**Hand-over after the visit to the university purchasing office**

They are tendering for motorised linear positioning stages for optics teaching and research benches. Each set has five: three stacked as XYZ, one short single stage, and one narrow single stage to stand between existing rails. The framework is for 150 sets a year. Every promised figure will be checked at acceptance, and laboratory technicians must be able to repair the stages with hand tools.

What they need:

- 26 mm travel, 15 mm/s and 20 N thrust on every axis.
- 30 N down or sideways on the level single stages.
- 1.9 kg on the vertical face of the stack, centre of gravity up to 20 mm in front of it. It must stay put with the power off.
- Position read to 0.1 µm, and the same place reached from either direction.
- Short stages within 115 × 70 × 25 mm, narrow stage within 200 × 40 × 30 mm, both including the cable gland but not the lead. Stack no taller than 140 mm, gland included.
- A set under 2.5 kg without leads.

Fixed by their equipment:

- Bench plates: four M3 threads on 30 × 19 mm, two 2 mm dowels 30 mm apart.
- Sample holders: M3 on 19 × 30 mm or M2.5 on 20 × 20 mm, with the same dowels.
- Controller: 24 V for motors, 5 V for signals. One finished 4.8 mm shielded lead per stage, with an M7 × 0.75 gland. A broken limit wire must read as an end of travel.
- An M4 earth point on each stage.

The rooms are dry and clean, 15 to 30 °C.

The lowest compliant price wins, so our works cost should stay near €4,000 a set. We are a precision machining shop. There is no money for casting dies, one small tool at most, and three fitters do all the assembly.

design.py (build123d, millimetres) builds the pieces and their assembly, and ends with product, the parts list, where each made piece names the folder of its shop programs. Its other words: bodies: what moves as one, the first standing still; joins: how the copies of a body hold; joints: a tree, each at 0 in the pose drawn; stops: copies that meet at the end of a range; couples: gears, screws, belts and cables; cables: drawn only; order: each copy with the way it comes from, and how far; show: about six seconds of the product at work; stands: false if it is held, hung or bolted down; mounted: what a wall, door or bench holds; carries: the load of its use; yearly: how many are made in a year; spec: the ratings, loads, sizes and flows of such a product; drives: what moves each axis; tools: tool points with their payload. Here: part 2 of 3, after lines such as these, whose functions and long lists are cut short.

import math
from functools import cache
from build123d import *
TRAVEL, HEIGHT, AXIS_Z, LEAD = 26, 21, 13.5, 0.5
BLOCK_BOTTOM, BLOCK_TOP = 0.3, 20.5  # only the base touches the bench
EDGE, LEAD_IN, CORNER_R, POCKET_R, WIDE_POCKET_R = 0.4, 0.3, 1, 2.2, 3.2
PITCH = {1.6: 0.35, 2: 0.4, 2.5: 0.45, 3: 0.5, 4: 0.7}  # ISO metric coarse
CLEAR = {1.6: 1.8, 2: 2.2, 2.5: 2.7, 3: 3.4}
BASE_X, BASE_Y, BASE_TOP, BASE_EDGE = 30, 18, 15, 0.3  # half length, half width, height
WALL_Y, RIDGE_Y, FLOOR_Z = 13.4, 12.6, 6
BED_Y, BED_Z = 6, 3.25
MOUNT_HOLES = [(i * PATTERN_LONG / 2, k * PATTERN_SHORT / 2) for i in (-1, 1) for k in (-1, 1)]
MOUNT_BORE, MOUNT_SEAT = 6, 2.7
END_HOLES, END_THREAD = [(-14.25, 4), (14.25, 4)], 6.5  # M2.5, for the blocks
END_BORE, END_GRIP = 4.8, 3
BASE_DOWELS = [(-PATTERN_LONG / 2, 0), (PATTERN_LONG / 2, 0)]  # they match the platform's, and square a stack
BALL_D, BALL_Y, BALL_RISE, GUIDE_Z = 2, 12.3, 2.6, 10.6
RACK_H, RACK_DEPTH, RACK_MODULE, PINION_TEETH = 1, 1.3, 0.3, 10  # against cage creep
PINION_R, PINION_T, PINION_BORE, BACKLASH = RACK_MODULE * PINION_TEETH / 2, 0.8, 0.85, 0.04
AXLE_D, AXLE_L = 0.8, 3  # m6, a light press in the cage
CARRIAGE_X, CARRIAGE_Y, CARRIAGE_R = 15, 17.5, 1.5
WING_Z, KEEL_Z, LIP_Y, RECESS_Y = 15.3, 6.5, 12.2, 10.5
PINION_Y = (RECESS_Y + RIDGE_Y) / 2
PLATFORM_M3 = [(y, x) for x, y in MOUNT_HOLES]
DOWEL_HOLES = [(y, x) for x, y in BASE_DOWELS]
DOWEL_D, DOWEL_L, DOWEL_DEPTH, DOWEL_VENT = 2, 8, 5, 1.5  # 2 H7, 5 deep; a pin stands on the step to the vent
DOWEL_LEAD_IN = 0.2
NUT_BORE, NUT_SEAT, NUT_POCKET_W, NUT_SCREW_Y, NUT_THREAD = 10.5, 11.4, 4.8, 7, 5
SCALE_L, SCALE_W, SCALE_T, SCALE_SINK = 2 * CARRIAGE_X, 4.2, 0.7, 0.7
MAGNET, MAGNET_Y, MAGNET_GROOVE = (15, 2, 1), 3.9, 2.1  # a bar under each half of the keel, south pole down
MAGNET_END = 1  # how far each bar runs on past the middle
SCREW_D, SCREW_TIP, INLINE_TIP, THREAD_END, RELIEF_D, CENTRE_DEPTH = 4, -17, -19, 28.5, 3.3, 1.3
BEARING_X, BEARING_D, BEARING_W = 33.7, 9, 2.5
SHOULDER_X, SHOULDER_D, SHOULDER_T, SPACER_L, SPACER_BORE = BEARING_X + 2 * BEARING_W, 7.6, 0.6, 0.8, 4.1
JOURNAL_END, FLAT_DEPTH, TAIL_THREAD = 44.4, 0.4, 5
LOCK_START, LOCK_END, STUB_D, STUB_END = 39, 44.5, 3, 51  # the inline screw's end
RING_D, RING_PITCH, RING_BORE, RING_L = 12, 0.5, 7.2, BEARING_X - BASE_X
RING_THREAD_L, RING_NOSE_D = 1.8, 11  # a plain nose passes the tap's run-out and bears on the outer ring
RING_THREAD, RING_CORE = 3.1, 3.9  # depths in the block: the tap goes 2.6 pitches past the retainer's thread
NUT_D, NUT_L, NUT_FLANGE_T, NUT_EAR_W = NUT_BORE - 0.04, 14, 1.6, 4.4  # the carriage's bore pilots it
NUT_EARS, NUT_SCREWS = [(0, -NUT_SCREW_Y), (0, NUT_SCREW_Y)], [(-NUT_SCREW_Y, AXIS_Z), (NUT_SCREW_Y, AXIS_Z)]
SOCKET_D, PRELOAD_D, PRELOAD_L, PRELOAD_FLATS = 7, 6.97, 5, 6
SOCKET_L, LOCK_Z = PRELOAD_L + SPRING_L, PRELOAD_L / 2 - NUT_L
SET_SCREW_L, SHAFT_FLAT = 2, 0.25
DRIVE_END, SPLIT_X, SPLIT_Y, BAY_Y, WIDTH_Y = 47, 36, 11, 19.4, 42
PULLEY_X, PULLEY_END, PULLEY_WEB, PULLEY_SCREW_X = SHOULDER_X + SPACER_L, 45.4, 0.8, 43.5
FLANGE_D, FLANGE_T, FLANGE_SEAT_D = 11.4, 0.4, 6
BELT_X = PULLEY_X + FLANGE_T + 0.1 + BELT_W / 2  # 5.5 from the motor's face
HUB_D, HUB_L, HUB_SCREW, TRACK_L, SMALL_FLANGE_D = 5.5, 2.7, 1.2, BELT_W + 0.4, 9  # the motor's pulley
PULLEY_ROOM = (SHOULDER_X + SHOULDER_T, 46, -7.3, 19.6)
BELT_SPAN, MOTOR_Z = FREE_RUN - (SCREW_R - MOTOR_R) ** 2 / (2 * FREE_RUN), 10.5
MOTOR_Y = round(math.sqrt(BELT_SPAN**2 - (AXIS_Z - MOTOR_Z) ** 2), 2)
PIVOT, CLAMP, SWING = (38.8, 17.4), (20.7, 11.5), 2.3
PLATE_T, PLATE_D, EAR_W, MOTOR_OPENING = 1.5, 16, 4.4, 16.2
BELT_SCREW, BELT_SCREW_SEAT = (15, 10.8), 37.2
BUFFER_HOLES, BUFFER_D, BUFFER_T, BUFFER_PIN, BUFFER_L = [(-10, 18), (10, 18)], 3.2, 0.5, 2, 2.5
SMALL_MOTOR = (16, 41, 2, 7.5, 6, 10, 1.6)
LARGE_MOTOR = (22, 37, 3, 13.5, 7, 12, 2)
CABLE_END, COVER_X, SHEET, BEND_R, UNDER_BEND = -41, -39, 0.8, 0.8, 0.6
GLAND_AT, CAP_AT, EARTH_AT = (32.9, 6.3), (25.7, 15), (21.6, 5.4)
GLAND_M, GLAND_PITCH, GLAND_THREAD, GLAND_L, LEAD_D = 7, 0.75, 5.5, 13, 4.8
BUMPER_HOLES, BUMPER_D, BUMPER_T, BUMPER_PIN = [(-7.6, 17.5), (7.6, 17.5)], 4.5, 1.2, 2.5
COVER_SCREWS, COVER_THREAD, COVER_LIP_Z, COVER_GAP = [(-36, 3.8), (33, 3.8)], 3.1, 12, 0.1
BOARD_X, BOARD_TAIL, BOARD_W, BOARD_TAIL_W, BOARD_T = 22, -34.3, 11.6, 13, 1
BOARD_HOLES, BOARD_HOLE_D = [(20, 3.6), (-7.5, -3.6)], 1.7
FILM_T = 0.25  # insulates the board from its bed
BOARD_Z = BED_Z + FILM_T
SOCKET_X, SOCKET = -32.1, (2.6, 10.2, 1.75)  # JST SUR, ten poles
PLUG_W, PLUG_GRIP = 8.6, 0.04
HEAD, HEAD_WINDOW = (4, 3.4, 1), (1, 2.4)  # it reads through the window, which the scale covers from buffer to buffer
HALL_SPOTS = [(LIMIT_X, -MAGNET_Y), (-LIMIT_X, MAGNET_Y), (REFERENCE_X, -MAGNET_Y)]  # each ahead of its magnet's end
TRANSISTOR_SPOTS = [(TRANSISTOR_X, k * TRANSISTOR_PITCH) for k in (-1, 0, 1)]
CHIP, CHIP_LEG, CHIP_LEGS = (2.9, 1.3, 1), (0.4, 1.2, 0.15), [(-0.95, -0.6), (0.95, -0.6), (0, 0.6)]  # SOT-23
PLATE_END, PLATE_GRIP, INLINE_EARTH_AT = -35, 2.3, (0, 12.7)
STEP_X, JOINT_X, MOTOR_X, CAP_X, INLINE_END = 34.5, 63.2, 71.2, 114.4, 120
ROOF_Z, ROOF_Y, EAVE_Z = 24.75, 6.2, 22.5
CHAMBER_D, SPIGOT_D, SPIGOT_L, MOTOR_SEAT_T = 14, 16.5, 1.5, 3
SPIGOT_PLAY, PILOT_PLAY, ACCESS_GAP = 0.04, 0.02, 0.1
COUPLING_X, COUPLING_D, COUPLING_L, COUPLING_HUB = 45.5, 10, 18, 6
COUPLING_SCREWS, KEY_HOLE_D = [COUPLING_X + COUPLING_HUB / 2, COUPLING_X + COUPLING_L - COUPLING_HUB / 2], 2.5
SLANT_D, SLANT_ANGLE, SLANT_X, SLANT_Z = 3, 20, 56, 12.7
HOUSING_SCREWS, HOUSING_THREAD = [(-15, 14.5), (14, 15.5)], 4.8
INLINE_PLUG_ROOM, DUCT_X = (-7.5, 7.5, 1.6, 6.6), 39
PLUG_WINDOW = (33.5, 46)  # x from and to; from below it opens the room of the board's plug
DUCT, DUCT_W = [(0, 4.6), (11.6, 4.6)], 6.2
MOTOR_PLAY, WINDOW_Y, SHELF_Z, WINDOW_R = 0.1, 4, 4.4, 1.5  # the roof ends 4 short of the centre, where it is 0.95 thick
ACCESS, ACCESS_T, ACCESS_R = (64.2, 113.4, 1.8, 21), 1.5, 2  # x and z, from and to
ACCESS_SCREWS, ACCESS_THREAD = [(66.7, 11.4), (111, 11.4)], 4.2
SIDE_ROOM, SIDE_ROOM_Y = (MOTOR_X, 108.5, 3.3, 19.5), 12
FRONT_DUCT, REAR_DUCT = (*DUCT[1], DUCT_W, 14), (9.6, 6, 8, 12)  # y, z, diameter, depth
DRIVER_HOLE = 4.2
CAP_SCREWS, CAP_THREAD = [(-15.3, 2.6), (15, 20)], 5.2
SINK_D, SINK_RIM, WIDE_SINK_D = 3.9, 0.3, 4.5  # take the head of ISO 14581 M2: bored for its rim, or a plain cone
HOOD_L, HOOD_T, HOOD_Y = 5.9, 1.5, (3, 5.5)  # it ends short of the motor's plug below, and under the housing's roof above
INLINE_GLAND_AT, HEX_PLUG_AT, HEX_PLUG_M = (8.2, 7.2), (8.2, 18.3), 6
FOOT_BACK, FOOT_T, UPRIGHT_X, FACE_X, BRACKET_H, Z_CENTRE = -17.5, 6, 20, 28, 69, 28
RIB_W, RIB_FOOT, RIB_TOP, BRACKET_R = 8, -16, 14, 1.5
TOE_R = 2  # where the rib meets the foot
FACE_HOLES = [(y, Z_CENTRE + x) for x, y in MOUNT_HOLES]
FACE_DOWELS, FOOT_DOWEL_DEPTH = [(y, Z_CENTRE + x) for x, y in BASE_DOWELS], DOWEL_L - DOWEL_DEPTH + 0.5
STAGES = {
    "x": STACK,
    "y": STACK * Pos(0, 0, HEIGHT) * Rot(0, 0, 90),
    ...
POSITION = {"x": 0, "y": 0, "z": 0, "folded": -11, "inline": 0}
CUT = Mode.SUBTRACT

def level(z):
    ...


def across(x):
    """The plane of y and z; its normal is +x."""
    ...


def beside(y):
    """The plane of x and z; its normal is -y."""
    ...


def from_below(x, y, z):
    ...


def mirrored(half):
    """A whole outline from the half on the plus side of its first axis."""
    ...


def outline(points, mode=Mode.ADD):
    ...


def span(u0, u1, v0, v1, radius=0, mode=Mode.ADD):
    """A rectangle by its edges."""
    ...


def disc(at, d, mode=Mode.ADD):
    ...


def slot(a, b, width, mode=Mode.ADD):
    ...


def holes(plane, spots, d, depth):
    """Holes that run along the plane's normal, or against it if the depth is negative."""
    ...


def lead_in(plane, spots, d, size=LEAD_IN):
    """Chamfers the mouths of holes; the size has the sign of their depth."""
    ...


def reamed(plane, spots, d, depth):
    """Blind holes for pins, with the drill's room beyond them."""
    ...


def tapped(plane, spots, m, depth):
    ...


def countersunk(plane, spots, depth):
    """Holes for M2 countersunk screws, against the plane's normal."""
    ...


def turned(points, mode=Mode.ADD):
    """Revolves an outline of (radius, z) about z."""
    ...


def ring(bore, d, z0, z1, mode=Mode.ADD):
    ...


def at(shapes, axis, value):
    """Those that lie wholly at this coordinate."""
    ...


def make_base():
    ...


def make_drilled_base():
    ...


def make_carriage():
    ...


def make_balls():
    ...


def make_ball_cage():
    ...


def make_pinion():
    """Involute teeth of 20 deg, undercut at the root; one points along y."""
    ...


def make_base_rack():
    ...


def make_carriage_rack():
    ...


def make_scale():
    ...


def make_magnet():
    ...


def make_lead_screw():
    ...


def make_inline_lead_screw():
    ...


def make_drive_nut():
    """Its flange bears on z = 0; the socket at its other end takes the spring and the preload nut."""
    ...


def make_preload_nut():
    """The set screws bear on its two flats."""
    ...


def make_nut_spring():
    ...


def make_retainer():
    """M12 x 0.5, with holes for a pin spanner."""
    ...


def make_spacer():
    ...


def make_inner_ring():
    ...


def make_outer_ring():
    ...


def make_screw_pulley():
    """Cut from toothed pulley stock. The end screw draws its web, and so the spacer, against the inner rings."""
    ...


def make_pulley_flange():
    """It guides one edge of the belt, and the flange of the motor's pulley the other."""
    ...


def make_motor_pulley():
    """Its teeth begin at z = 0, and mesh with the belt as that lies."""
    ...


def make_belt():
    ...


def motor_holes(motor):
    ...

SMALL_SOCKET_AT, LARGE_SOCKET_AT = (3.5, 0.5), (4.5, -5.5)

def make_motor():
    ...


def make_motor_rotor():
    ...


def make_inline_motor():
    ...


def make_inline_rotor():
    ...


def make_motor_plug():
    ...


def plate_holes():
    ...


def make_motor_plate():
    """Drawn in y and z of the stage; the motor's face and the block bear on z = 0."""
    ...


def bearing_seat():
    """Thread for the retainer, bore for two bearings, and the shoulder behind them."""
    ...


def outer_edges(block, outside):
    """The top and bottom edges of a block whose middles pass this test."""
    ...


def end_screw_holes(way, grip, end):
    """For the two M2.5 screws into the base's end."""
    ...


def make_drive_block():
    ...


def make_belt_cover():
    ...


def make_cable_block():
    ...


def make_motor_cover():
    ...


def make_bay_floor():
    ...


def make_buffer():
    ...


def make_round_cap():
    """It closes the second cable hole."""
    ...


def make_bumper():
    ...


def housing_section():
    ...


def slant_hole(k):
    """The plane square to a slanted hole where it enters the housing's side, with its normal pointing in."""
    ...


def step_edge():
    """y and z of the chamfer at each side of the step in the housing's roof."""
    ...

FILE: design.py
def make_coupling_housing():
    axis = [(0, AXIS_Z)]
    with BuildPart() as housing:
        extrude(across(BASE_X) * housing_section(), JOINT_X - BASE_X, dir=(1, 0, 0))
        with BuildSketch(across(BASE_X)):
            outline(mirrored([*step_edge(), (BASE_Y, ROOF_Z)]))
        extrude(amount=STEP_X - BASE_X, mode=CUT)
        with BuildSketch(across(JOINT_X)):
            disc(axis[0], SPIGOT_D - SPIGOT_PLAY)
        extrude(amount=SPIGOT_L)
        chamfer(at(housing.edges(), "X", JOINT_X + SPIGOT_L), LEAD_IN)
        bearing_seat()
        holes(across(PULLEY_ROOM[0]), axis, CHAMBER_D, JOINT_X + SPIGOT_L - PULLEY_ROOM[0])
        with BuildSketch(across(BASE_X)):
            span(*INLINE_PLUG_ROOM, POCKET_R)
        extrude(amount=DUCT_X + 0.5 - BASE_X, mode=CUT)
        with BuildSketch(across(DUCT_X)):
            slot(*DUCT, DUCT_W)
        extrude(amount=JOINT_X + SPIGOT_L - DUCT_X, mode=CUT)
        with BuildSketch(level(0)):
            span(*PLUG_WINDOW, *INLINE_PLUG_ROOM[:2], POCKET_R)
        extrude(amount=DUCT[0][1], mode=CUT)
        end_screw_holes(1, END_GRIP, JOINT_X)
        tapped(across(JOINT_X), HOUSING_SCREWS, 2, -HOUSING_THREAD)
        holes(level(0), [(x, 0) for x in COUPLING_SCREWS], KEY_HOLE_D, DUCT[0][1])
        for k in (-1, 1):  # a ball-ended key reaches the nut's screws through these
            holes(slant_hole(k).offset(-6), [(0, 0)], SLANT_D, 36)
    return housing.part


def make_motor_housing():
    axis, seat = [(0, AXIS_Z)], MOTOR_X - MOTOR_SEAT_T
    with BuildPart() as housing:
        extrude(across(JOINT_X) * housing_section(), CAP_X - JOINT_X, dir=(1, 0, 0))
        with BuildSketch(level(SHELF_Z)):
            span(MOTOR_X, CAP_X + 5, -BASE_Y - 5, WINDOW_Y, WINDOW_R)
        extrude(amount=ROOF_Z - SHELF_Z, mode=CUT)
        holes(across(MOTOR_X), axis, LARGE_MOTOR[0] + MOTOR_PLAY, CAP_X - MOTOR_X)
        holes(across(JOINT_X), axis, SPIGOT_D, seat - JOINT_X)
        lead_in(across(JOINT_X), axis, SPIGOT_D)
        holes(across(seat), axis, LARGE_MOTOR[4] + PILOT_PLAY, MOTOR_SEAT_T)
        lead_in(across(MOTOR_X), axis, LARGE_MOTOR[4] + PILOT_PLAY, -LEAD_IN)
        holes(across(seat), [(y, AXIS_Z) for _, y in motor_holes(LARGE_MOTOR)], CLEAR[2], MOTOR_SEAT_T)
        with BuildSketch(beside(BASE_Y)):
            span(*[edge + k * ACCESS_GAP for edge, k in zip(ACCESS, (-1, 1, -1, 1))], ACCESS_R + ACCESS_GAP)
        extrude(amount=ACCESS_T, mode=CUT)
        with BuildSketch(beside(BASE_Y)):
            span(*SIDE_ROOM, ACCESS_R + ACCESS_GAP)
        extrude(amount=BASE_Y - SIDE_ROOM_Y, mode=CUT)
        tapped(beside(BASE_Y - ACCESS_T), ACCESS_SCREWS, 2, ACCESS_THREAD)
        holes(across(JOINT_X), [FRONT_DUCT[:2]], *FRONT_DUCT[2:])
        lead_in(across(JOINT_X), [FRONT_DUCT[:2]], FRONT_DUCT[2])
        holes(across(CAP_X), [REAR_DUCT[:2]], REAR_DUCT[2], -REAR_DUCT[3])
        holes(across(JOINT_X), HOUSING_SCREWS, CLEAR[2], MOTOR_X - JOINT_X)
        holes(across(CAP_X), HOUSING_SCREWS[1:], DRIVER_HOLE, SIDE_ROOM[1] - 1 - CAP_X)
        tapped(across(CAP_X), CAP_SCREWS, 2, -CAP_THREAD)
    return housing.part


def cap_shoulder():
    """Where the end cap's slanted edge runs into its round crown."""
    r, dy, dz = ROOF_Z - AXIS_Z, -BASE_Y, SHELF_Z - AXIS_Z
    turn = math.atan2(dz, dy) - math.acos(r / math.hypot(dy, dz))
    return r * math.cos(turn), AXIS_Z + r * math.sin(turn)


def make_end_cap():
    with BuildPart() as cap:
        with BuildSketch(across(CAP_X)):
            add(housing_section())
            outline([(-BASE_Y, SHELF_Z), cap_shoulder(), (0, AXIS_Z), (0, ROOF_Z), (-BASE_Y, ROOF_Z)], CUT)
            with BuildSketch(mode=Mode.PRIVATE) as crown:
                disc((0, AXIS_Z), 2 * (ROOF_Z - AXIS_Z))
                outline([(0, AXIS_Z), (0, ROOF_Z + 1), (-BASE_Y, ROOF_Z + 1), (2 * cap_shoulder()[0], 2 * cap_shoulder()[1] - AXIS_Z)], Mode.INTERSECT)
            add(crown.sketch)
        extrude(amount=INLINE_END - CAP_X)
        with BuildSketch(across(CAP_X)):  # a hood over the motor's plug; it pilots the cap in the housing
            disc((0, AXIS_Z), LARGE_MOTOR[0])
            disc((0, AXIS_Z), LARGE_MOTOR[0] - 2 * HOOD_T, CUT)
            span(HOOD_Y[0], BASE_Y, 0, AXIS_Z, mode=CUT)
            span(HOOD_Y[1], BASE_Y, 0, ROOF_Z, mode=CUT)
        extrude(amount=-HOOD_L)
        chamfer(at(cap.edges(), "X", CAP_X - HOOD_L).filter_by(GeomType.CIRCLE).group_by(SortBy.RADIUS)[-1], EDGE)
        holes(across(CAP_X), [INLINE_GLAND_AT], GLAND_M, INLINE_END - CAP_X)
        holes(across(CAP_X), [HEX_PLUG_AT], HEX_PLUG_M, INLINE_END - CAP_X)
        countersunk(across(INLINE_END), CAP_SCREWS, INLINE_END - CAP_X)
    return cap.part


def make_access_plate():
    """Drawn in x and z of the stage; its outer face lies on z = 0."""
    with BuildPart() as plate:
        with BuildSketch():
            span(*ACCESS, ACCESS_R)
        extrude(amount=ACCESS_T)
        with Locations(*[from_below(x, y, 0) for x, y in ACCESS_SCREWS]):
            CounterSinkHole(CLEAR[2] / 2, WIDE_SINK_D / 2, ACCESS_T, 90)
    return plate.part


def make_end_plate():
    with BuildPart() as plate:
        with BuildSketch(level(BLOCK_BOTTOM)) as plan:
            span(PLATE_END, -BASE_X, -BASE_Y, BASE_Y)
            fillet([v for v in plan.vertices() if v.X < -BASE_X - 1], CORNER_R)
        extrude(amount=BLOCK_TOP - BLOCK_BOTTOM)
        chamfer(outer_edges(plate, lambda p: p.X < -BASE_X - 1), EDGE)
        end_screw_holes(-1, PLATE_GRIP, PLATE_END)
        holes(across(PLATE_END), [INLINE_EARTH_AT], 4, -BASE_X - PLATE_END)
        holes(across(PLATE_END), BUFFER_HOLES, BUFFER_PIN, -BASE_X - PLATE_END)
        lead_in(across(-BASE_X), BUFFER_HOLES, BUFFER_PIN, -LEAD_IN)
    return plate.part


def make_coupling():
    r, hub, folds = COUPLING_D / 2, COUPLING_HUB, 5
    step = (COUPLING_L - 2 * hub) / (2 * folds)
    bellows = [(r - 0.3 if n % 2 else r - 1.6, hub + n * step) for n in range(2 * folds + 1)]
    inside = [(STUB_D / 2, COUPLING_L), (STUB_D / 2, COUPLING_L - hub), (r - 2, COUPLING_L - hub), (r - 2, hub), (STUB_D / 2, hub), (STUB_D / 2, 0)]
    with BuildPart() as coupling:
        turned([(r, 0), (r, hub), *bellows, (r, COUPLING_L - hub), (r, COUPLING_L), *inside])
        lead_in(level(0), [(0, 0)], STUB_D)
        lead_in(level(COUPLING_L), [(0, 0)], STUB_D, -LEAD_IN)
        holes(across(0), [(0, x - COUPLING_X) for x in COUPLING_SCREWS], 2, r)
    return coupling.part


def make_z_bracket():
    with BuildPart() as bracket:
        with BuildSketch(beside(BASE_Y)) as side:
            outline([(FOOT_BACK, 0), (FACE_X, 0), (FACE_X, BRACKET_H), (UPRIGHT_X, BRACKET_H), (UPRIGHT_X, FOOT_T), (FOOT_BACK, FOOT_T)])
            fillet([v for v in side.vertices() if math.dist((v.X, v.Y), (UPRIGHT_X, FOOT_T)) < 0.01], BRACKET_R)
        extrude(amount=2 * BASE_Y)
        chamfer(at(bracket.edges(), "Y", BASE_Y) + at(bracket.edges(), "Y", -BASE_Y), BASE_EDGE)
        with BuildSketch(beside(RIB_W / 2)) as rib:
            outline([(RIB_FOOT, FOOT_T), (FOOT_BACK, FOOT_T), (FOOT_BACK, 0), (UPRIGHT_X, 0), (UPRIGHT_X, BRACKET_H), (RIB_TOP, BRACKET_H)])
            fillet([v for v in rib.vertices() if math.dist((v.X, v.Y), (RIB_FOOT, FOOT_T)) < 0.01], TOE_R)
        extrude(amount=RIB_W)
        holes(level(0), MOUNT_HOLES + PLATFORM_M3, CLEAR[3], FOOT_T)
        holes(level(0), DOWEL_HOLES, DOWEL_D, FOOT_T)
        lead_in(level(FOOT_T), MOUNT_HOLES + PLATFORM_M3, CLEAR[3], -DOWEL_LEAD_IN)
        lead_in(level(FOOT_T), DOWEL_HOLES, DOWEL_D, -DOWEL_LEAD_IN)
        lead_in(level(0), DOWEL_HOLES, DOWEL_D)
        reamed(level(0), BASE_DOWELS, DOWEL_D, FOOT_DOWEL_DEPTH)
        reamed(across(FACE_X), FACE_DOWELS, DOWEL_D, -DOWEL_DEPTH)
        holes(across(FACE_X), FACE_HOLES, 3, UPRIGHT_X - FACE_X)
    return bracket.part


# ---------------------------------------------------------------- board and fittings


def board_outline():
    """It widens for the socket only beyond the base's end."""
    neck, w, tail = -BASE_X - 0.3, BOARD_W / 2, BOARD_TAIL_W / 2
    half = [(BOARD_X, w), (neck, w), (neck - tail + w, tail), (BOARD_TAIL, tail)]
    return half + [(x, -y) for x, y in reversed(half)]


def make_sensor_board():
    with BuildPart() as board:
        with BuildSketch():
            outline(board_outline())
        extrude(amount=BOARD_T)
        holes(level(0), BOARD_HOLES, BOARD_HOLE_D, BOARD_T)
    return board.part


def make_board_film():
    with BuildPart() as film:
        with BuildSketch():
            span(-BASE_X, BOARD_X, -BOARD_W / 2, BOARD_W / 2)
        extrude(amount=FILM_T)
        holes(level(0), BOARD_HOLES, CLEAR[1.6], FILM_T)
    return film.part


ON_FLOOR = (Align.CENTER, Align.CENTER, Align.MIN)


def make_read_head():
    with BuildPart() as head:
        Box(*HEAD, align=ON_FLOOR)
        with BuildSketch(level(HEAD[2])):
            Rectangle(*HEAD_WINDOW)
        extrude(amount=-0.1, mode=CUT)
    return head.part


def board_chip():
    with BuildPart() as chip:
        Box(*CHIP, align=ON_FLOOR)
        with Locations(*CHIP_LEGS):
            Box(*CHIP_LEG, align=ON_FLOOR)
    return chip.part


def make_hall_switch():
    return board_chip()


def make_output_transistor():
    return board_chip()


def make_board_socket():
    with BuildPart() as socket:
        Box(*SOCKET, align=ON_FLOOR)
        with BuildSketch(across(-SOCKET[0] / 2)):
            span(-PLUG_W / 2, PLUG_W / 2, 0.3, SOCKET[2] - 0.3)
        extrude(amount=SOCKET[0] - 0.6, mode=CUT)
    return socket.part


def make_board_plug():
    with BuildPart() as plug:
        with BuildSketch(across(SOCKET[0] / 2 - 0.6)):
            span(-(PLUG_W + PLUG_GRIP) / 2, (PLUG_W + PLUG_GRIP) / 2, 0.3, SOCKET[2] - 0.3)
        extrude(amount=-3)
    return plug.part


def make_gland():
    bore = LEAD_D / 2 + 0.05
    with BuildPart() as gland:
        turned([(bore, -GLAND_THREAD), (GLAND_M / 2, -GLAND_THREAD), (GLAND_M / 2, 0), (4.65, 0), (4.65, 0.5), (3.6, 0.5), (3.6, 3.3), (4.3, 3.3), (4.3, 9), (3.6, GLAND_L), (bore, GLAND_L)])
        with BuildSketch(level(0.5)):
            RegularPolygon(4, 6, major_radius=False)
            Circle(4.5, mode=Mode.INTERSECT)
            Circle(bore, mode=CUT)
        extrude(amount=1.7)
        with BuildSketch(level(GLAND_L)):
            Rectangle(10, 10)
            Rectangle(7, 10, mode=CUT)
        extrude(amount=-2.8, mode=CUT)
    return gland.part


def make_hexagon_plug():
    with BuildPart() as plug:
        with BuildSketch():
            RegularPolygon(4, 6, major_radius=False)
            Circle(4.5, mode=Mode.INTERSECT)
        extrude(amount=1.6)
        ring(0, HEX_PLUG_M, -4, 0)
    return plug.part


# Heads by standard and size: diameter, height, size of the recess
HEADS = {
    ("ISO4762", 1.6): (3, 1.6, 1.5), ("ISO4762", 2): (3.8, 2, 1.5), ("ISO4762", 2.5): (4.5, 2.5, 2), ("ISO4762", 3): (5.5, 3, 2.5),
    ("ISO7045", 1.6): (3.2, 1.3, 1.7), ("ISO7045", 2): (4, 1.6, 2.1), ("ISO7045", 3): (5.6, 2.4, 3.2), ("ISO7045", 4): (8, 3.1, 4.4),
    ("ISO14580", 2): (3.8, 1.55, 1.6), ("ISO14581", 2): (3.8, 1.2, 1.6), ("JCIS10-70", 1.6): (2.8, 0.6, 1.5), ("ISO4026", 2): (2, 0, 0.9),
}  # fmt: skip


@cache
def make_screw(standard, m, length):
    d, high, recess = HEADS[standard, m]
    r, tip, pan = m / 2, 0.12 * m, standard in ("ISO7045", "JCIS10-70")
    if standard == "ISO4026":
        head, top, deep = [(r, 0), (0, 0)], 0, 0.8
    elif standard == "ISO14581":
        head, top, deep = [(r, -high), (d / 2, d / 2 - r - high), (d / 2, 0), (0, 0)], 0, 0.7
    elif pan:
        head, top, deep = [(r, 0), (d / 2, 0), (d / 2, 0.45 * high), (0.43 * d, 0.76 * high), (0.3 * d, high), (0, high)], high, 0.6 * high
    else:
        head, top, deep = [(r, 0), (d / 2, 0), (d / 2, 0.9 * high), (d / 2 - 0.1 * high, high), (0, high)], high, 0.55 * high
    with BuildPart() as screw:
        turned([(0, -length), (r - tip, -length), (r, tip - length), *head])
        with BuildSketch(level(top)):
            if pan:
                Rectangle(recess, recess / 4)
                Rectangle(recess / 4, recess)
            elif standard in ("ISO14580", "ISO14581"):  # hexalobular
                RegularPolygon(recess * 0.58, 3)
                RegularPolygon(recess * 0.58, 3, rotation=60)
            else:
                RegularPolygon(recess / 2, 6, major_radius=False)
        extrude(amount=-deep, mode=CUT)
    return screw.part


WASHER_T, LOCK_WASHER_T = 0.8, 0.9


def make_washer():
    with BuildPart() as washer:
        ring(4.3, 9, 0, WASHER_T)
    return washer.part


def make_lock_washer():
    with BuildPart() as washer:
        ring(4.1, 7.6, 0, LOCK_WASHER_T)
        with Locations((3, 0)):
            Box(3, 0.3, 2 * LOCK_WASHER_T + 1, mode=CUT)
    return washer.part


def make_locknut():
    with BuildPart() as nut:
        with BuildSketch():
            RegularPolygon(3.5, 6, major_radius=False)
            Circle(SCREW_D / 2, mode=CUT)
        extrude(amount=2)
    return nut.part


def dowel_pin(d, length):
    r, edge = d / 2, d / 10
    with BuildPart() as pin:
        turned([(0, 0), (r - edge, 0), (r, edge), (r, length - edge), (r - edge, length), (0, length)])
    return pin.part


def make_dowel():
    return dowel_pin(DOWEL_D, DOWEL_L)


def make_axle():
    return dowel_pin(AXLE_D, AXLE_L)


# ---------------------------------------------------------------- where each copy sits

FRAME_BODY = {"x": "bench", "y": "x carriage", "z": "y carriage", "folded": "bench", "inline": "bench"}
TURNED = Rot(0, 0, 180)
COPIES = {}  # piece: [(stage, body, place), ...]


def fit(piece, stage, role, *places):
    """Adds copies to a stage: on its frame, or on the body that has this role."""
    body = FRAME_BODY[stage] if role == "frame" else f"{stage} {role}"
    moved = POSITION[stage] * (1 if role == "carriage" else 0.5 if role.endswith(("cage", "pinion")) else 0)
    COPIES.setdefault(piece, []).extend((stage, body, STAGES[stage] * Pos(moved, 0, 0) * place) for place in places)


def facing(way, x, spots):
    """Places whose z points along +x or -x."""
    return [Pos(x, y, z) * Rot(0, 90 * way, 0) for y, z in spots]


def facing_back(y, spots):
    return [Pos(x, y, z) * Rot(-90, 0, 0) for x, z in spots]


def on_axis(x):
    return Pos(x, 0, AXIS_Z) * Rot(0, 90, 0)


def fit_earth(stage, x, spot):
    pair = WASHER_T + LOCK_WASHER_T
    for n in (0, 1):
        fit("Earth washer", stage, "frame", *facing(-1, x - n * pair, [spot]))
        fit("Lock washer", stage, "frame", *facing(-1, x - n * pair - WASHER_T, [spot]))
    fit("Earth screw", stage, "frame", *facing(-1, x - 2 * pair, [spot]))


def fit_guide(stage):
    """What all five stages share. The board's socket lies toward the cable."""
    way = TURNED if stage == "inline" else Location()
    board, parts = way * Pos(0, 0, BOARD_Z), way * Pos(0, 0, BOARD_Z + BOARD_T)
    fit("Drilled base" if stage == "folded" else "Base", stage, "frame", way)
    fit("Board film", stage, "frame", way * Pos(0, 0, BED_Z))
    fit("Sensor board", stage, "frame", board)
    fit("Read head", stage, "frame", parts)
    fit("Hall switch", stage, "frame", *[parts * Pos(x, y, 0) for x, y in HALL_SPOTS])
    fit("Output transistor", stage, "frame", *[parts * Pos(x, y, 0) for x, y in TRANSISTOR_SPOTS])
    fit("Board socket", stage, "frame", parts * Pos(SOCKET_X, 0, 0))
    fit("Board plug", stage, "frame", parts * Pos(SOCKET_X, 0, 0))
    fit("Board screw", stage, "frame", *[parts * Pos(x, y, 0) for x, y in BOARD_HOLES])
    fit("Carriage", stage, "carriage", Location())
    rolled = math.degrees(POSITION[stage] / 2 / PINION_R)
    for side, turn, k in (("rear", Location(), 1), ("front", TURNED, -1)):
        fit("Base rack", stage, "frame", turn * Pos(0, RIDGE_Y + RACK_DEPTH, GUIDE_Z))
        fit("Carriage rack", stage, "carriage", turn * Pos(0, RECESS_Y - RACK_DEPTH, GUIDE_Z) * TURNED)
        fit("Ball cage", stage, f"{side} cage", turn * Pos(0, 0, GUIDE_Z))
        fit("Balls", stage, f"{side} cage", turn * Pos(0, 0, GUIDE_Z))
        fit("Axle", stage, f"{side} cage", turn * Pos(0, PINION_Y, GUIDE_Z - AXLE_L / 2))
        fit("Pinion", stage, f"{side} pinion", turn * Pos(0, PINION_Y, GUIDE_Z) * Rot(0, 0, k * rolled))
        fit("Magnet", stage, "carriage", turn * Pos(-MAGNET_END, MAGNET_Y, KEEL_Z))
    fit("Scale", stage, "carriage", Pos(0, 0, KEEL_Z + SCALE_SINK))
    fit("Drive nut", stage, "carriage", on_axis(NUT_SEAT))
    fit("Nut spring", stage, "carriage", on_axis(NUT_SEAT - NUT_L + PRELOAD_L))
    fit("Preload nut", stage, "carriage", on_axis(NUT_SEAT - NUT_L))
    fit("Lock screw", stage, "carriage", *[Pos(NUT_SEAT + LOCK_Z, 0, AXIS_Z) * Rot(turn, 0, 0) * Pos(0, 0, PRELOAD_FLATS / 2 + SET_SCREW_L) for turn in (0, 180)])
    fit("Nut screw", stage, "carriage", *facing(1, NUT_SEAT + NUT_FLANGE_T, NUT_SCREWS))
    bearings = [on_axis(BEARING_X), on_axis(SHOULDER_X - BEARING_W)]
    fit("Inner ring", stage, "screw", *bearings)
    fit("Outer ring", stage, "frame", *bearings)
    fit("Spacer", stage, "screw", on_axis(SHOULDER_X))
    fit("Retainer", stage, "frame", on_axis(BASE_X))
    fit("Buffer", stage, "frame", *facing(-1, BASE_X, BUFFER_HOLES))
    far_grip = PLATE_GRIP if stage == "inline" else END_GRIP
    fit("Block screw", stage, "frame", *facing(1, BASE_X + END_GRIP, END_HOLES), *facing(-1, -BASE_X - far_grip, END_HOLES))


def fit_folded(stage):
    motor, track = Pos(SPLIT_X, MOTOR_Y, MOTOR_Z) * Rot(0, 90, 0), BELT_X - TRACK_L / 2
    for piece in ("Drive block", "Belt cover", "Cable block", "Motor cover", "Bay floor"):
        fit(piece, stage, "frame", Location())
    fit("Lead screw", stage, "screw", on_axis(0))
    fit("Screw pulley", stage, "screw", on_axis(PULLEY_X))
    fit("Pulley flange", stage, "screw", on_axis(PULLEY_X))
    fit("End screw", stage, "screw", on_axis(PULLEY_END))
    fit("Set screw", stage, "screw", from_below(PULLEY_SCREW_X, 0, AXIS_Z - SCREW_D / 2 + FLAT_DEPTH - SET_SCREW_L))
    fit("Motor", stage, "frame", motor)
    fit("Motor rotor", stage, "rotor", motor)
    fit("Motor plug", stage, "frame", motor * Pos(*SMALL_SOCKET_AT, -SMALL_MOTOR[1]))
    fit("Motor plate", stage, "frame", Location(across(SPLIT_X)))
    fit("Motor screw", stage, "frame", *facing(1, SPLIT_X + PLATE_T, plate_holes()))
    fit("Plate screw", stage, "frame", *facing(1, SPLIT_X + PLATE_T, [PIVOT, CLAMP]))
    fit("Motor pulley", stage, "rotor", motor * Pos(0, 0, track - SPLIT_X))
    fit("Set screw", stage, "rotor", from_below(track - HUB_SCREW, MOTOR_Y, MOTOR_Z - SMALL_MOTOR[2] / 2 + SHAFT_FLAT - SET_SCREW_L))
    fit("Belt", stage, "frame", Pos(BELT_X, 0, 0))
    fit("Belt cover screw", stage, "frame", *facing(1, BELT_SCREW_SEAT, [BELT_SCREW]))
    fit("Bumper", stage, "frame", *facing(1, -BASE_X, BUMPER_HOLES))
    fit("Gland", stage, "frame", *facing(-1, CABLE_END, [GLAND_AT]))
    fit("Round cap", stage, "frame", *facing(-1, CABLE_END, [CAP_AT]))
    fit("Cover screw", stage, "frame", *facing_back(WIDTH_Y, COVER_SCREWS))
    fit_earth(stage, CABLE_END, EARTH_AT)


def fit_inline(stage):
    for piece in ("Coupling housing", "Motor housing", "End cap", "End plate"):
        fit(piece, stage, "frame", Location())
    fit("Inline lead screw", stage, "screw", on_axis(0))
    fit("Locknut", stage, "screw", on_axis(PULLEY_X))
    fit("Coupling", stage, "screw", on_axis(COUPLING_X))
    fit("Set screw", stage, "screw", *[from_below(x, 0, AXIS_Z - STUB_D / 2 + flat - SET_SCREW_L) for x, flat in zip(COUPLING_SCREWS, (FLAT_DEPTH, SHAFT_FLAT))])
    turned_round = Pos(MOTOR_X, 0, AXIS_Z) * Rot(0, -90, 0) * TURNED
    fit("Inline motor", stage, "frame", turned_round)
    fit("Inline rotor", stage, "screw", turned_round)
    fit("Motor plug", stage, "frame", turned_round * Pos(*LARGE_SOCKET_AT, -LARGE_MOTOR[1]))
    fit("Inline motor screw", stage, "frame", *[turned_round * Pos(*spot, MOTOR_SEAT_T) for spot in motor_holes(LARGE_MOTOR)])
    fit("Housing screw", stage, "frame", *facing(1, MOTOR_X, HOUSING_SCREWS))
    fit("Cap screw", stage, "frame", *facing(1, INLINE_END - 0.05, CAP_SCREWS))
    fit("Access plate", stage, "frame", Location(beside(BASE_Y)))
    fit("Access screw", stage, "frame", *facing_back(BASE_Y - 0.05, ACCESS_SCREWS))
    fit("Gland", stage, "frame", *facing(1, INLINE_END, [INLINE_GLAND_AT]))
    fit("Hexagon plug", stage, "frame", *facing(1, INLINE_END, [HEX_PLUG_AT]))
    fit("Buffer", stage, "frame", *facing(1, -BASE_X, BUFFER_HOLES))
    fit_earth(stage, PLATE_END, INLINE_EARTH_AT)


for stage in STAGES:
    fit_guide(stage)
    (fit_inline if stage == "inline" else fit_folded)(stage)
    if stage in ("y", "z"):
        fit("Base screw", stage, "frame", *[Pos(x, y, MOUNT_SEAT) for x, y in MOUNT_HOLES])
        fit("Dowel", stage, "frame", *[Pos(x, y, -DOWEL_DEPTH) for x, y in BASE_DOWELS])
    if stage == "y":
        on_platform = Pos(0, 0, HEIGHT) * Rot(0, 0, -90)
        fit("Z bracket", stage, "carriage", on_platform)
        fit("Bracket screw", stage, "carriage", *[on_platform * Pos(x, y, FOOT_T) for x, y in MOUNT_HOLES])
        fit("Dowel", stage, "carriage", *[on_platform * Pos(x, y, -DOWEL_DEPTH) for x, y in BASE_DOWELS])

SCREWS = {
    "Board screw": ("ISO7045", 1.6, 4), "Nut screw": ("ISO4762", 2, 5), "Block screw": ("ISO4762", 2.5, 8),
    "End screw": ("ISO14580", 2, 5), "Set screw": ("ISO4026", 2, SET_SCREW_L), "Motor screw": ("ISO4762", 1.6, 4),
    "Plate screw": ("ISO7045", 2, 6), "Belt cover screw": ("ISO4762", 2, 6), "Cover screw": ("JCIS10-70", 1.6, 4),
    "Earth screw": ("ISO7045", 4, 8), "Inline motor screw": ("ISO4762", 2, 5), "Housing screw": ("ISO7045", 2, 12),
    "Cap screw": ("ISO14581", 2, 10), "Access screw": ("ISO14581", 2, 5), "Base screw": ("ISO7045", 3, 8),
    "Bracket screw": ("ISO4762", 3, 10), "Lock screw": ("ISO4026", 2, SET_SCREW_L),
}  # fmt: skip


def copies(piece, shape=None):
    shape = shape or make_screw(*SCREWS[piece])
    return [place * shape for _, _, place in COPIES.get(piece, [])]


if __name__ == "__main__":
    assembly = Compound(children=[
        *copies("Base", make_base()),  # Base
        *copies("Drilled base", make_drilled_base()),  # Drilled base
        *copies("Carriage", make_carriage()),  # Carriage
        *copies("Ball cage", make_ball_cage()),  # Ball cage
        *copies("Balls", make_balls()),  # Balls
        *copies("Pinion", make_pinion()),  # Pinion
        *copies("Axle", make_axle()),  # Axle
        *copies("Base rack", make_base_rack()),  # Base rack
        *copies("Carriage rack", make_carriage_rack()),  # Carriage rack
        *copies("Scale", make_scale()),  # Scale
        *copies("Magnet", make_magnet()),  # Magnet
        *copies("Sensor board", make_sensor_board()),  # Sensor board
        *copies("Board film", make_board_film()),  # Board film
        *copies("Read head", make_read_head()),  # Read head
        *copies("Board socket", make_board_socket()),  # Board socket
        *copies("Board plug", make_board_plug()),  # Board plug
        *copies("Hall switch", make_hall_switch()),  # Hall switch
        *copies("Output transistor", make_output_transistor()),  # Output transistor
        *copies("Lead screw", make_lead_screw()),  # Lead screw
        *copies("Inline lead screw", make_inline_lead_screw()),  # Inline lead screw
        *copies("Drive nut", make_drive_nut()),  # Drive nut
        *copies("Preload nut", make_preload_nut()),  # Preload nut
        *copies("Nut spring", make_nut_spring()),  # Nut spring
        *copies("Inner ring", make_inner_ring()),  # Inner ring
        *copies("Outer ring", make_outer_ring()),  # Outer ring
        *copies("Spacer", make_spacer()),  # Spacer
        *copies("Retainer", make_retainer()),  # Retainer
        *copies("Buffer", make_buffer()),  # Buffer
        *copies("Drive block", make_drive_block()),  # Drive block
        *copies("Belt cover", make_belt_cover()),  # Belt cover
        *copies("Screw pulley", make_screw_pulley()),  # Screw pulley
        *copies("Pulley flange", make_pulley_flange()),  # Pulley flange
        *copies("Motor pulley", make_motor_pulley()),  # Motor pulley
        *copies("Belt", make_belt()),  # Belt
        *copies("Motor", make_motor()),  # Motor
        *copies("Motor rotor", make_motor_rotor()),  # Motor rotor
        *copies("Motor plug", make_motor_plug()),  # Motor plug
        *copies("Motor plate", make_motor_plate()),  # Motor plate
        *copies("Cable block", make_cable_block()),  # Cable block
        *copies("Bumper", make_bumper()),  # Bumper
        *copies("Round cap", make_round_cap()),  # Round cap
        *copies("Gland", make_gland()),  # Gland
        *copies("Motor cover", make_motor_cover()),  # Motor cover
        *copies("Bay floor", make_bay_floor()),  # Bay floor
        *copies("Coupling housing", make_coupling_housing()),  # Coupling housing
        *copies("Motor housing", make_motor_housing()),  # Motor housing
        *copies("End cap", make_end_cap()),  # End cap
        *copies("End plate", make_end_plate()),  # End plate
        *copies("Access plate", make_access_plate()),  # Access plate
        *copies("Inline motor", make_inline_motor()),  # Inline motor
        *copies("Inline rotor", make_inline_rotor()),  # Inline rotor
        *copies("Coupling", make_coupling()),  # Coupling
        *copies("Locknut", make_locknut()),  # Locknut
        *copies("Hexagon plug", make_hexagon_plug()),  # Hexagon plug
        *copies("Z bracket", make_z_bracket()),  # Z bracket
        *copies("Dowel", make_dowel()),  # Dowel
        *copies("Earth washer", make_washer()),  # Earth washer
        *copies("Lock washer", make_lock_washer()),  # Lock washer
        *copies("Earth screw"),  # Earth screw
        *copies("Board screw"),  # Board screw
        *copies("Nut screw"),  # Nut screw
        *copies("Lock screw"),  # Lock screw
        *copies("Block screw"),  # Block screw
        *copies("End screw"),  # End screw
        *copies("Set screw"),  # Set screw
        *copies("Motor screw"),  # Motor screw
        *copies("Plate screw"),  # Plate screw
        *copies("Belt cover screw"),  # Belt cover screw
        *copies("Cover screw"),  # Cover screw
        *copies("Inline motor screw"),  # Inline motor screw
        *copies("Housing screw"),  # Housing screw
        *copies("Cap screw"),  # Cap screw
        *copies("Access screw"),  # Access screw
        *copies("Base screw"),  # Base screw
        *copies("Bracket screw"),  # Bracket screw
    ])  # fmt: skip

# ---------------------------------------------------------------- product


def names(stage, *pieces):
    """The copies of these pieces that a stage has."""
    return [f"{piece}-{n}" for piece in pieces for n, copy in enumerate(COPIES.get(piece, []), 1) if copy[0] == stage]


def name(stage, *pieces):
    return names(stage, *pieces)[0]


def point(stage, *xyz):
    return [round(v, 4) for v in (STAGES[stage] * Pos(*xyz)).position]


def way(stage, *xyz):
    return [round(v, 6) for v in (STAGES[stage] * Pos(*xyz)).position - STAGES[stage].position]


def thread(male, d, pitch, start, end):
    return {"male": male, "d": d, "pitch": pitch, "from": list(start), "to": list(end)}


def along_z(male, d, pitch, z0, z1, x=0, y=0):
    return thread(male, d, pitch, (x, y, z0), (x, y, z1))


def made(piece, material, finish, **more):
    return {piece: {"folder": piece.lower().replace(" ", "_"), "material": material, "finish": finish, **more}}


def bought(piece, what, material, finish, grams, **more):
    return {piece: {"bought": what, "material": material, "finish": finish, "grams": grams, **more}}


def screw_entry(piece):
    standard, m, length = SCREWS[piece]
    special = {"ISO14580": "hexalobular cheese head screw", "ISO14581": "hexalobular countersunk screw", "JCIS10-70": "flat pan head screw"}
    if standard not in special:
        return {piece: {"bought": f"{standard} M{m}x{length}", "material": "stainless steel 304", "finish": "chrome"}}
    start = -HEADS[standard, m][1] if standard == "ISO14581" else 0
    return bought(piece, f"{special[standard]} {standard} M{m}x{length} A2", "stainless steel 304", "stainless steel", round(0.008 * m * m * length, 2), threads=[along_z(True, m, PITCH[m], start, -length)])


def motor_threads(motor):
    return [along_z(False, motor[6], PITCH[motor[6]], 0, -3, *spot) for spot in motor_holes(motor)]


ALUMINIUM, BRASS, FREE_CUTTING, SHEET_STEEL = "aluminium 6061-T6", "brass C360", "stainless steel 303", "stainless steel 304"
ACETAL, SPRING_STEEL, SHEET_ALUMINIUM = "acetal (POM)", "spring steel", "aluminium 5052-H32"
HARD = "stainless steel 420"
BLACK, BRIGHT = "black anodised", "stainless steel"
RING_SEAT = [thread(False, RING_D, RING_PITCH, (BASE_X, 0, AXIS_Z), (BASE_X + RING_THREAD, 0, AXIS_Z))]
RACK_SET = "miniature rack and pinion set m0.3, 10 teeth, racks cut to length"
BEARINGS = "matched pair of open ball bearings 4 x 9 x 2.5, back to back, 10 N preload"
SMALL, LARGE = "coreless DC motor 16 x 41, 24 V 10 W, 11.5 mN m at 0.35 A, on ball races for 10 N at 5 mm", "coreless DC motor 22 x 37, 24 V 8 W, 12 mN m at 0.4 A"
PIECES = [
    made("Base", HARD, BRIGHT),
    made("Drilled base", HARD, BRIGHT),
    made("Carriage", HARD, BRIGHT),
    made("Ball cage", ACETAL, "black plastic"),
    made("Sensor board", "FR4", "green"),
    made("Board film", "PET", "white plastic"),
    made("Lead screw", FREE_CUTTING, BRIGHT, threads=[along_z(True, SCREW_D, LEAD, SCREW_TIP, THREAD_END)]),
    made("Inline lead screw", FREE_CUTTING, BRIGHT, threads=[along_z(True, SCREW_D, LEAD, *ends) for ends in ((INLINE_TIP, THREAD_END), (LOCK_START, LOCK_END))]),
    made("Drive nut", BRASS, "brass", threads=[along_z(False, SCREW_D, LEAD, SOCKET_L - NUT_L, NUT_FLANGE_T)]),
    made("Preload nut", BRASS, "brass", threads=[along_z(False, SCREW_D, LEAD, 0, PRELOAD_L)]),
    made("Nut spring", SPRING_STEEL, "steel"),
    made("Spacer", FREE_CUTTING, BRIGHT),
    made("Retainer", BRASS, "brass", threads=[along_z(True, RING_D, RING_PITCH, 0, RING_THREAD_L)]),
    made("Buffer", ACETAL, "white plastic"),
    made("Drive block", ALUMINIUM, BLACK, threads=RING_SEAT),
    made("Belt cover", ALUMINIUM, BLACK),
    made("Screw pulley", ALUMINIUM, "aluminium"),
    made("Pulley flange", ALUMINIUM, "aluminium"),
    made("Motor plate", SHEET_STEEL, BRIGHT),
    made("Cable block", ALUMINIUM, BLACK),
    made("Round cap", FREE_CUTTING, BRIGHT),
    made("Motor cover", SHEET_STEEL, BRIGHT),
    made("Bay floor", SHEET_STEEL, BRIGHT),
    made("Coupling housing", ALUMINIUM, BLACK, threads=RING_SEAT),
    made("Motor housing", ALUMINIUM, BLACK),
    made("End cap", ALUMINIUM, BLACK),
    made("End plate", ALUMINIUM, BLACK),
    made("Access plate", SHEET_ALUMINIUM, BLACK),
    made("Z bracket", ALUMINIUM, "aluminium"),
    bought("Balls", "26 stainless steel balls of 2 mm, grade 5, of one gauge", HARD, "chrome", 0.85),
    bought("Pinion", RACK_SET, BRASS, "brass", 0.04),
    bought("Base rack", RACK_SET, SHEET_STEEL, BRIGHT, 0.4),
    bought("Carriage rack", RACK_SET, SHEET_STEEL, BRIGHT, 0.2),
    bought("Inner ring", BEARINGS, "bearing steel 100Cr6", "steel", 0.2),
    bought("Outer ring", BEARINGS, "bearing steel 100Cr6", "steel", 0.45),
    bought("Magnet", "NdFeB bar magnet 15 x 2 x 1, N38, magnetised through its thickness", "steel", "nickel", 0.23),
    bought("Scale", "reflective glass encoder scale 30 x 4, 20 um pitch, ruled to its ends", "glass", "chrome", 0.2),
    bought("Read head", "reflective optical encoder read head 5 V 25 mA, field 1 mm long, interpolated A/B", "PC", "black plastic", 0.05),
    bought("Hall switch", "unipolar Hall switch 5 V, open drain, SOT-23", "PC", "black plastic", 0.01),
    bought("Output transistor", "N-channel MOSFET 60 V, logic level, SOT-23", "PC", "black plastic", 0.01),
    bought("Board socket", "JST SUR 10-pole socket, keyed", "PA6", "white plastic", 0.08),
    bought("Board plug", "JST SUR 10-pole plug, keyed", "PA6", "white plastic", 0.05),
    bought("Motor plug", "2-pole plug of the motor, 1.5 pitch, 1 A, keyed", "PA6", "white plastic", 0.05),
    bought("Motor", SMALL, "steel", "zinc steel", 36, threads=motor_threads(SMALL_MOTOR)),
    bought("Motor rotor", SMALL, "steel", "steel", 6),
    bought("Inline motor", LARGE, "steel", "zinc steel", 57, threads=motor_threads(LARGE_MOTOR)),
    bought("Inline rotor", LARGE, "steel", "steel", 11),
    bought("Motor pulley", "toothed pulley GT2, 12 teeth, bore 2, with hub and one flange", ALUMINIUM, "aluminium", 0.45,
           threads=[thread(False, 2, PITCH[2], (SMALL_MOTOR[2] / 2, 0, -HUB_SCREW), (HUB_D / 2, 0, -HUB_SCREW))]),
    bought("Belt", "toothed belt GT2, 90 long, 3 wide, corded polyurethane", "rubber", "black rubber", 0.4),
    bought("Coupling", "bellows coupling 10 x 18, bores 3 and 3", SHEET_STEEL, BRIGHT, 5,
           threads=[thread(False, 2, PITCH[2], (STUB_D / 2, 0, x - COUPLING_X), (COUPLING_D / 2, 0, x - COUPLING_X)) for x in COUPLING_SCREWS]),
    bought("Bumper", "push-in rubber bumper 4.5, for a hole of 2.5", "rubber", "black rubber", 0.05),
    bought("Gland", "EMC cable gland M7x0.75 for a 4.8 cable, nickel-plated brass", "brass", "nickel", 4, threads=[along_z(True, GLAND_M, GLAND_PITCH, 0, -GLAND_THREAD)]),
    bought("Hexagon plug", "blanking plug M6x0.75, nickel-plated brass", "brass", "nickel", 1.7, threads=[along_z(True, HEX_PLUG_M, GLAND_PITCH, 0, -4)]),
    bought("Lock washer", "spring lock washer DIN127 4 A2", SHEET_STEEL, BRIGHT, 0.2),
    {"Earth washer": {"bought": "ISO7089 M4", "finish": BRIGHT}, "Locknut": {"bought": "ISO4035 M4x0.5"}},
    {"Dowel": {"bought": f"ISO2338 {DOWEL_D}x{DOWEL_L}"}, "Axle": {"bought": f"ISO2338 {AXLE_D}x{AXLE_L}"}},
    *map(screw_entry, SCREWS),
]  # fmt: skip


def bodies():
    found = {"bench": []}
    for piece, fitted in COPIES.items():
        for n, (_, body, _) in enumerate(fitted, 1):
            found.setdefault(body, []).append(f"{piece}-{n}")
    return found


def joins(s):
    base, carriage = name(s, "Base", "Drilled base"), name(s, "Carriage")
    block, buffers = name(s, "Drive block", "Coupling housing"), names(s, "Buffer")
    found = [[copy, base, "glue"] for copy in names(s, "Base rack")]
    found += [[copy, carriage, "glue"] for copy in names(s, "Carriage rack", "Scale", "Magnet")]
    found += [[copy, name(s, "Sensor board"), "solder"] for copy in names(s, "Read head", "Board socket", "Hall switch", "Output transistor")]
    # A plug is held by its contacts and a friction rib
    found += [[name(s, "Board plug"), name(s, "Board socket"), "press"], [name(s, "Motor plug"), name(s, "Motor", "Inline motor"), "press"]]
    found += [[copy, block, "press"] for copy in buffers[:2]] + [[copy, name(s, "End plate"), "press"] for copy in buffers[2:]]
    found += [[copy, name(s, "Cable block"), "press"] for copy in names(s, "Bumper")]
    found += [[copy, name(s, "Cable block"), "glue"] for copy in names(s, "Round cap")]
    found += [[copy, name(s, "Screw pulley"), "glue"] for copy in names(s, "Pulley flange")]
    # Retainer, end screw, locknut, set screws and the screws of nut and motor also take thread locker
    return found + [[axle, cage, "press"] for axle, cage in zip(names(s, "Axle"), names(s, "Ball cage"))]


def stroke(s):
    """The 26 mm between the limit switches, and the overtravel to the buffers."""
    free = BASE_X - CARRIAGE_X
    return [round(v - POSITION[s], 2) for v in ((BUFFER_T if s == "inline" else BUMPER_T) - free, free - BUFFER_T)]


def stops(s):
    ends = names(s, "Buffer", "Bumper")[::-2]
    return [{"joint": s, "at": end, "between": [name(s, "Carriage"), copy]} for end, copy in zip(stroke(s), ends)]


def joints(s):
    on, axis = FRAME_BODY[s], way(s, 1, 0, 0)
    joint = lambda role, kind, y, z, x=0: {"name": f"{s} {role}", "type": kind, "on": on, "moves": f"{s} {role}", "at": point(s, x, y, z), "axis": axis}
    found = [joint("carriage", "slide", 0, GUIDE_Z) | {"name": s, "range": stroke(s)}, joint("screw", "hinge", 0, AXIS_Z, BEARING_X + BEARING_W)]
    found += [joint(f"{side} cage", "slide", y, GUIDE_Z) | {"range": [v / 2 for v in stroke(s)]} for side, y in (("rear", BALL_Y), ("front", -BALL_Y))]
    for side, y in (("rear", PINION_Y), ("front", -PINION_Y)):
        found.append(joint(f"{side} pinion", "hinge", y, GUIDE_Z, POSITION[s] / 2) | {"on": f"{s} {side} cage", "axis": way(s, 0, 0, math.copysign(1, y))})
    return found + ([] if s == "inline" else [joint("rotor", "hinge", MOTOR_Y, MOTOR_Z, BASE_X)])


def couples(s):
    screw = name(s, "Lead screw", "Inline lead screw")
    found = [{"follows": f"{s} screw", "drive": s, "ratio": -360 / LEAD, "between": [screw, nut]} for nut in names(s, "Drive nut", "Preload nut")]
    for side, pinion, fixed, moving in zip(("rear", "front"), *(names(s, piece) for piece in ("Pinion", "Base rack", "Carriage rack"))):
        found.append({"follows": f"{s} {side} pinion", "drive": s, "ratio": math.degrees(0.5 / PINION_R), "between": [pinion, moving]})
        found.append({"follows": f"{s} {side} cage", "drive": f"{s} {side} pinion", "ratio": math.radians(PINION_R), "between": [fixed, pinion]})
    if s != "inline":
        found.append({"follows": f"{s} rotor", "drive": f"{s} screw", "between": names(s, "Motor pulley", "Screw pulley"), "belt": name(s, "Belt")})
    return found


def steps_for(s):
    """Returns a function that makes one step of a stage's assembly."""
    return lambda copies, xyz, travel: {"put": copies if isinstance(copies, list) else names(s, copies), "from": way(s, *xyz), "travel": travel}


UP, DOWN, DRIVE_SIDE, FAR_SIDE, BACK, FRONT = (0, 0, 1), (0, 0, -1), (1, 0, 0), (-1, 0, 0), (0, 1, 0), (0, -1, 0)


def group(label, steps):
    return {"group": label, "steps": [{"put": steps[0]["put"]}, *steps[1:]]}


def guide_order(s):
    put, locks = steps_for(s), names(s, "Lock screw")
    board = [put("Sensor board", UP, 5), put(names(s, "Read head", "Board socket", "Hall switch", "Output transistor"), UP, 5)]
    # The nuts are lapped with their own screw, locked at its tightest place, and run off it again as one nut.
    nut = [put("Drive nut", UP, 5), put("Nut spring", FAR_SIDE, 12), put("Preload nut", FAR_SIDE, 8), put(locks[:1], UP, 4), put(locks[1:], DOWN, 4)]
    slide = [put("Carriage", UP, 5), put(names(s, "Scale", "Magnet"), DOWN, 5), group(f"{s} nut", nut), put([f"@{s} nut"], DRIVE_SIDE, 20), put("Nut screw", DRIVE_SIDE, 12)]
    # Grease holds the balls. Both racks mesh with the pinion before all slides into the base, so the cage is timed and stays so.
    for n, side in enumerate((BACK, FRONT)):
        one = lambda piece: names(s, piece)[n : n + 1]
        cage = [put(one("Ball cage"), UP, 5), put(one("Pinion"), side, 5), put(one("Axle"), UP, 6), put(one("Balls"), side, 4)]
        slide += [put(one("Carriage rack"), side, 10), group(f"{s} cage {n + 1}", cage), put([f"@{s} cage {n + 1}"], side, 10), put(one("Base rack"), side, 6)]
    found = [put("Board film", UP, 15), group(f"{s} board", board), put([f"@{s} board"], UP, 15), put("Board screw", UP, 16)]
    return found + [group(f"{s} slide", slide), put([f"@{s} slide"], DRIVE_SIDE, 62)]


def spindle_order(s):
    put = steps_for(s)
    bearings = [put(list(pair), DRIVE_SIDE, 22) for pair in zip(names(s, "Inner ring"), names(s, "Outer ring"))]
    spindle = [put(names(s, "Lead screw", "Inline lead screw"), UP, 5), *bearings, put("Spacer", DRIVE_SIDE, 14)]
    return [group(f"{s} spindle", spindle), put([f"@{s} spindle"], FAR_SIDE, 24), put("Retainer", FAR_SIDE, 56)]


def earth_order(s):
    put = steps_for(s)
    washers = [copy for pair in zip(names(s, "Earth washer"), names(s, "Lock washer")) for copy in pair]
    return [*[put([copy], FAR_SIDE, 5) for copy in washers], put("Earth screw", FAR_SIDE, 12)]


def folded_order(s):
    put, screws, set_screws, plate_screws = steps_for(s), names(s, "Block screw"), names(s, "Set screw"), names(s, "Plate screw")
    motor = [put(names(s, "Motor", "Motor rotor"), UP, 5), put("Motor plate", DRIVE_SIDE, 10), put("Motor screw", DRIVE_SIDE, 10)]
    drive = [put("Drive block", UP, 5), put("Buffer", FAR_SIDE, 5), group(f"{s} motor", motor), put([f"@{s} motor"], DRIVE_SIDE, 46), put(plate_screws[:1], DRIVE_SIDE, 12)]
    # The belt goes on its pulley on the bench, and both slide into the block from the side. To change it, the screw is drawn back out of the pulley.
    belt = [put("Screw pulley", UP, 5), put("Pulley flange", FAR_SIDE, 3), put("Belt", DRIVE_SIDE, 7)]
    aside = (SPLIT_Y + FLANGE_D / 2 + LEAD_IN) / MOTOR_Y
    drive += [group(f"{s} belt", belt), {"put": [f"@{s} belt"], "path": [way(s, 0, aside * MOTOR_Y, aside * (MOTOR_Z - AXIS_Z)), way(s, 10, 0, 0)]}]
    drive += [*spindle_order(s), put("End screw", DRIVE_SIDE, 8), put(set_screws[:1], DOWN, 15), put("Motor pulley", DRIVE_SIDE, 12), put(set_screws[1:], DOWN, 12)]
    # A gauge pulls the motor with 6 N, 3 for each run, while the screw in the slot is tightened.
    drive += [put(plate_screws[1:], DRIVE_SIDE, 12)]
    end = [put("Cable block", UP, 5), put("Bumper", DRIVE_SIDE, 8), put(names(s, "Gland", "Round cap"), FAR_SIDE, 6), *earth_order(s)]
    found = [group(f"{s} drive", drive), put([f"@{s} drive"], DRIVE_SIDE, 55), put(screws[:2], DRIVE_SIDE, 24), put("Belt cover", DRIVE_SIDE, 12), put("Belt cover screw", DRIVE_SIDE, 18)]
    # The board's socket stands free of the base's end: the lead is plugged in, and then the block closes over it.
    found += [group(f"{s} cable end", end), put("Board plug", FAR_SIDE, 5), put([f"@{s} cable end"], FAR_SIDE, 8), put(screws[2:], FAR_SIDE, 18), put("Motor plug", FAR_SIDE, 6)]
    return found + [put("Bay floor", BACK, 26), put("Motor cover", UP, 22), put("Cover screw", BACK, 6)]


def inline_order(s):
    put, screws, buffers, set_screws = steps_for(s), names(s, "Block screw"), names(s, "Buffer"), names(s, "Set screw")
    drive = [put("Coupling housing", UP, 5), put(buffers[:2], FAR_SIDE, 5), *spindle_order(s), put("Locknut", DRIVE_SIDE, 28)]
    drive += [put("Coupling", DRIVE_SIDE, 22), put(set_screws[:1], DOWN, 15)]
    motor = [put("Motor housing", UP, 5), put(names(s, "Inline motor", "Inline rotor"), DRIVE_SIDE, 60), put("Inline motor screw", FAR_SIDE, 15)]
    cap = [put("End cap", UP, 5), put(names(s, "Gland", "Hexagon plug"), DRIVE_SIDE, 6)]
    end = [put("End plate", UP, 5), put(buffers[2:], DRIVE_SIDE, 5), *earth_order(s)]
    found = [group(f"{s} drive", drive), put([f"@{s} drive"], DRIVE_SIDE, 55), put(screws[:2], DRIVE_SIDE, 42), group(f"{s} motor", motor)]
    found += [put([f"@{s} motor"], DRIVE_SIDE, 10), put("Housing screw", DRIVE_SIDE, 58), put(set_screws[1:], DOWN, 15)]
    found += [group(f"{s} cap", cap), put("Motor plug", DRIVE_SIDE, 8), put([f"@{s} cap"], DRIVE_SIDE, 8), put("Cap screw", DRIVE_SIDE, 12)]
    # The board's plug is passed along behind the access plate, and plugged in through the window below.
    found += [{"put": names(s, "Board plug"), "path": [way(s, 3.5, 0, 0), way(s, 0, 0, -8)]}, put("Access plate", BACK, 4), put("Access screw", BACK, 7)]
    return found + [group(f"{s} end", end), put([f"@{s} end"], FAR_SIDE, 5), put(screws[2:], FAR_SIDE, 12)]


def stage_order(s):
    put, base = steps_for(s), names(s, "Base", "Drilled base")
    # A finished stage is bolted on two screws at a time, with its carriage run to the other end
    found = [put(names(s, "Dowel")[:2], UP, 10), put(base, UP, 10), put("Base screw", UP, 22)] if s in ("y", "z") else [put(base, UP, 10)]
    # The screw is turned into the nut until the carriage stands at the drive's block; it centres the block while that is bolted on.
    return found + guide_order(s) + (inline_order if s == "inline" else folded_order)(s)


def order():
    found = []
    for s in STAGES:
        if s == "y":
            found += stage_order(s)
        elif s == "z":
            put = steps_for("y")
            found += [group("z stage", [put("Z bracket", UP, 5), *stage_order(s)]), put(names("y", "Dowel")[2:], UP, 10), put(["@z stage"], UP, 30), put("Bracket screw", UP, 80)]
        else:
            found += [group(f"{s} stage", stage_order(s)), steps_for(s)([f"@{s} stage"], UP, 30)]
    return found


def cable(s, d, finish, *points):
    return {"d": d, "finish": finish, "through": [[FRAME_BODY[s], point(s, *place), way(s, *heading)] for place, heading in points]}


# Diameter, colour, place across the plug, and place in the gland's bore
BOARD_CORES = [(0.4, "red", 3.6, (-1, 0.9)), (0.4, "black", 2.8, (-1, -0.9)), (1.2, "grey", 0, (-1, 0))]
MOTOR_CORES = [(0.8, "orange", 0.75, (1, 0.6)), (0.8, "blue", -0.75, (1, -0.6))]
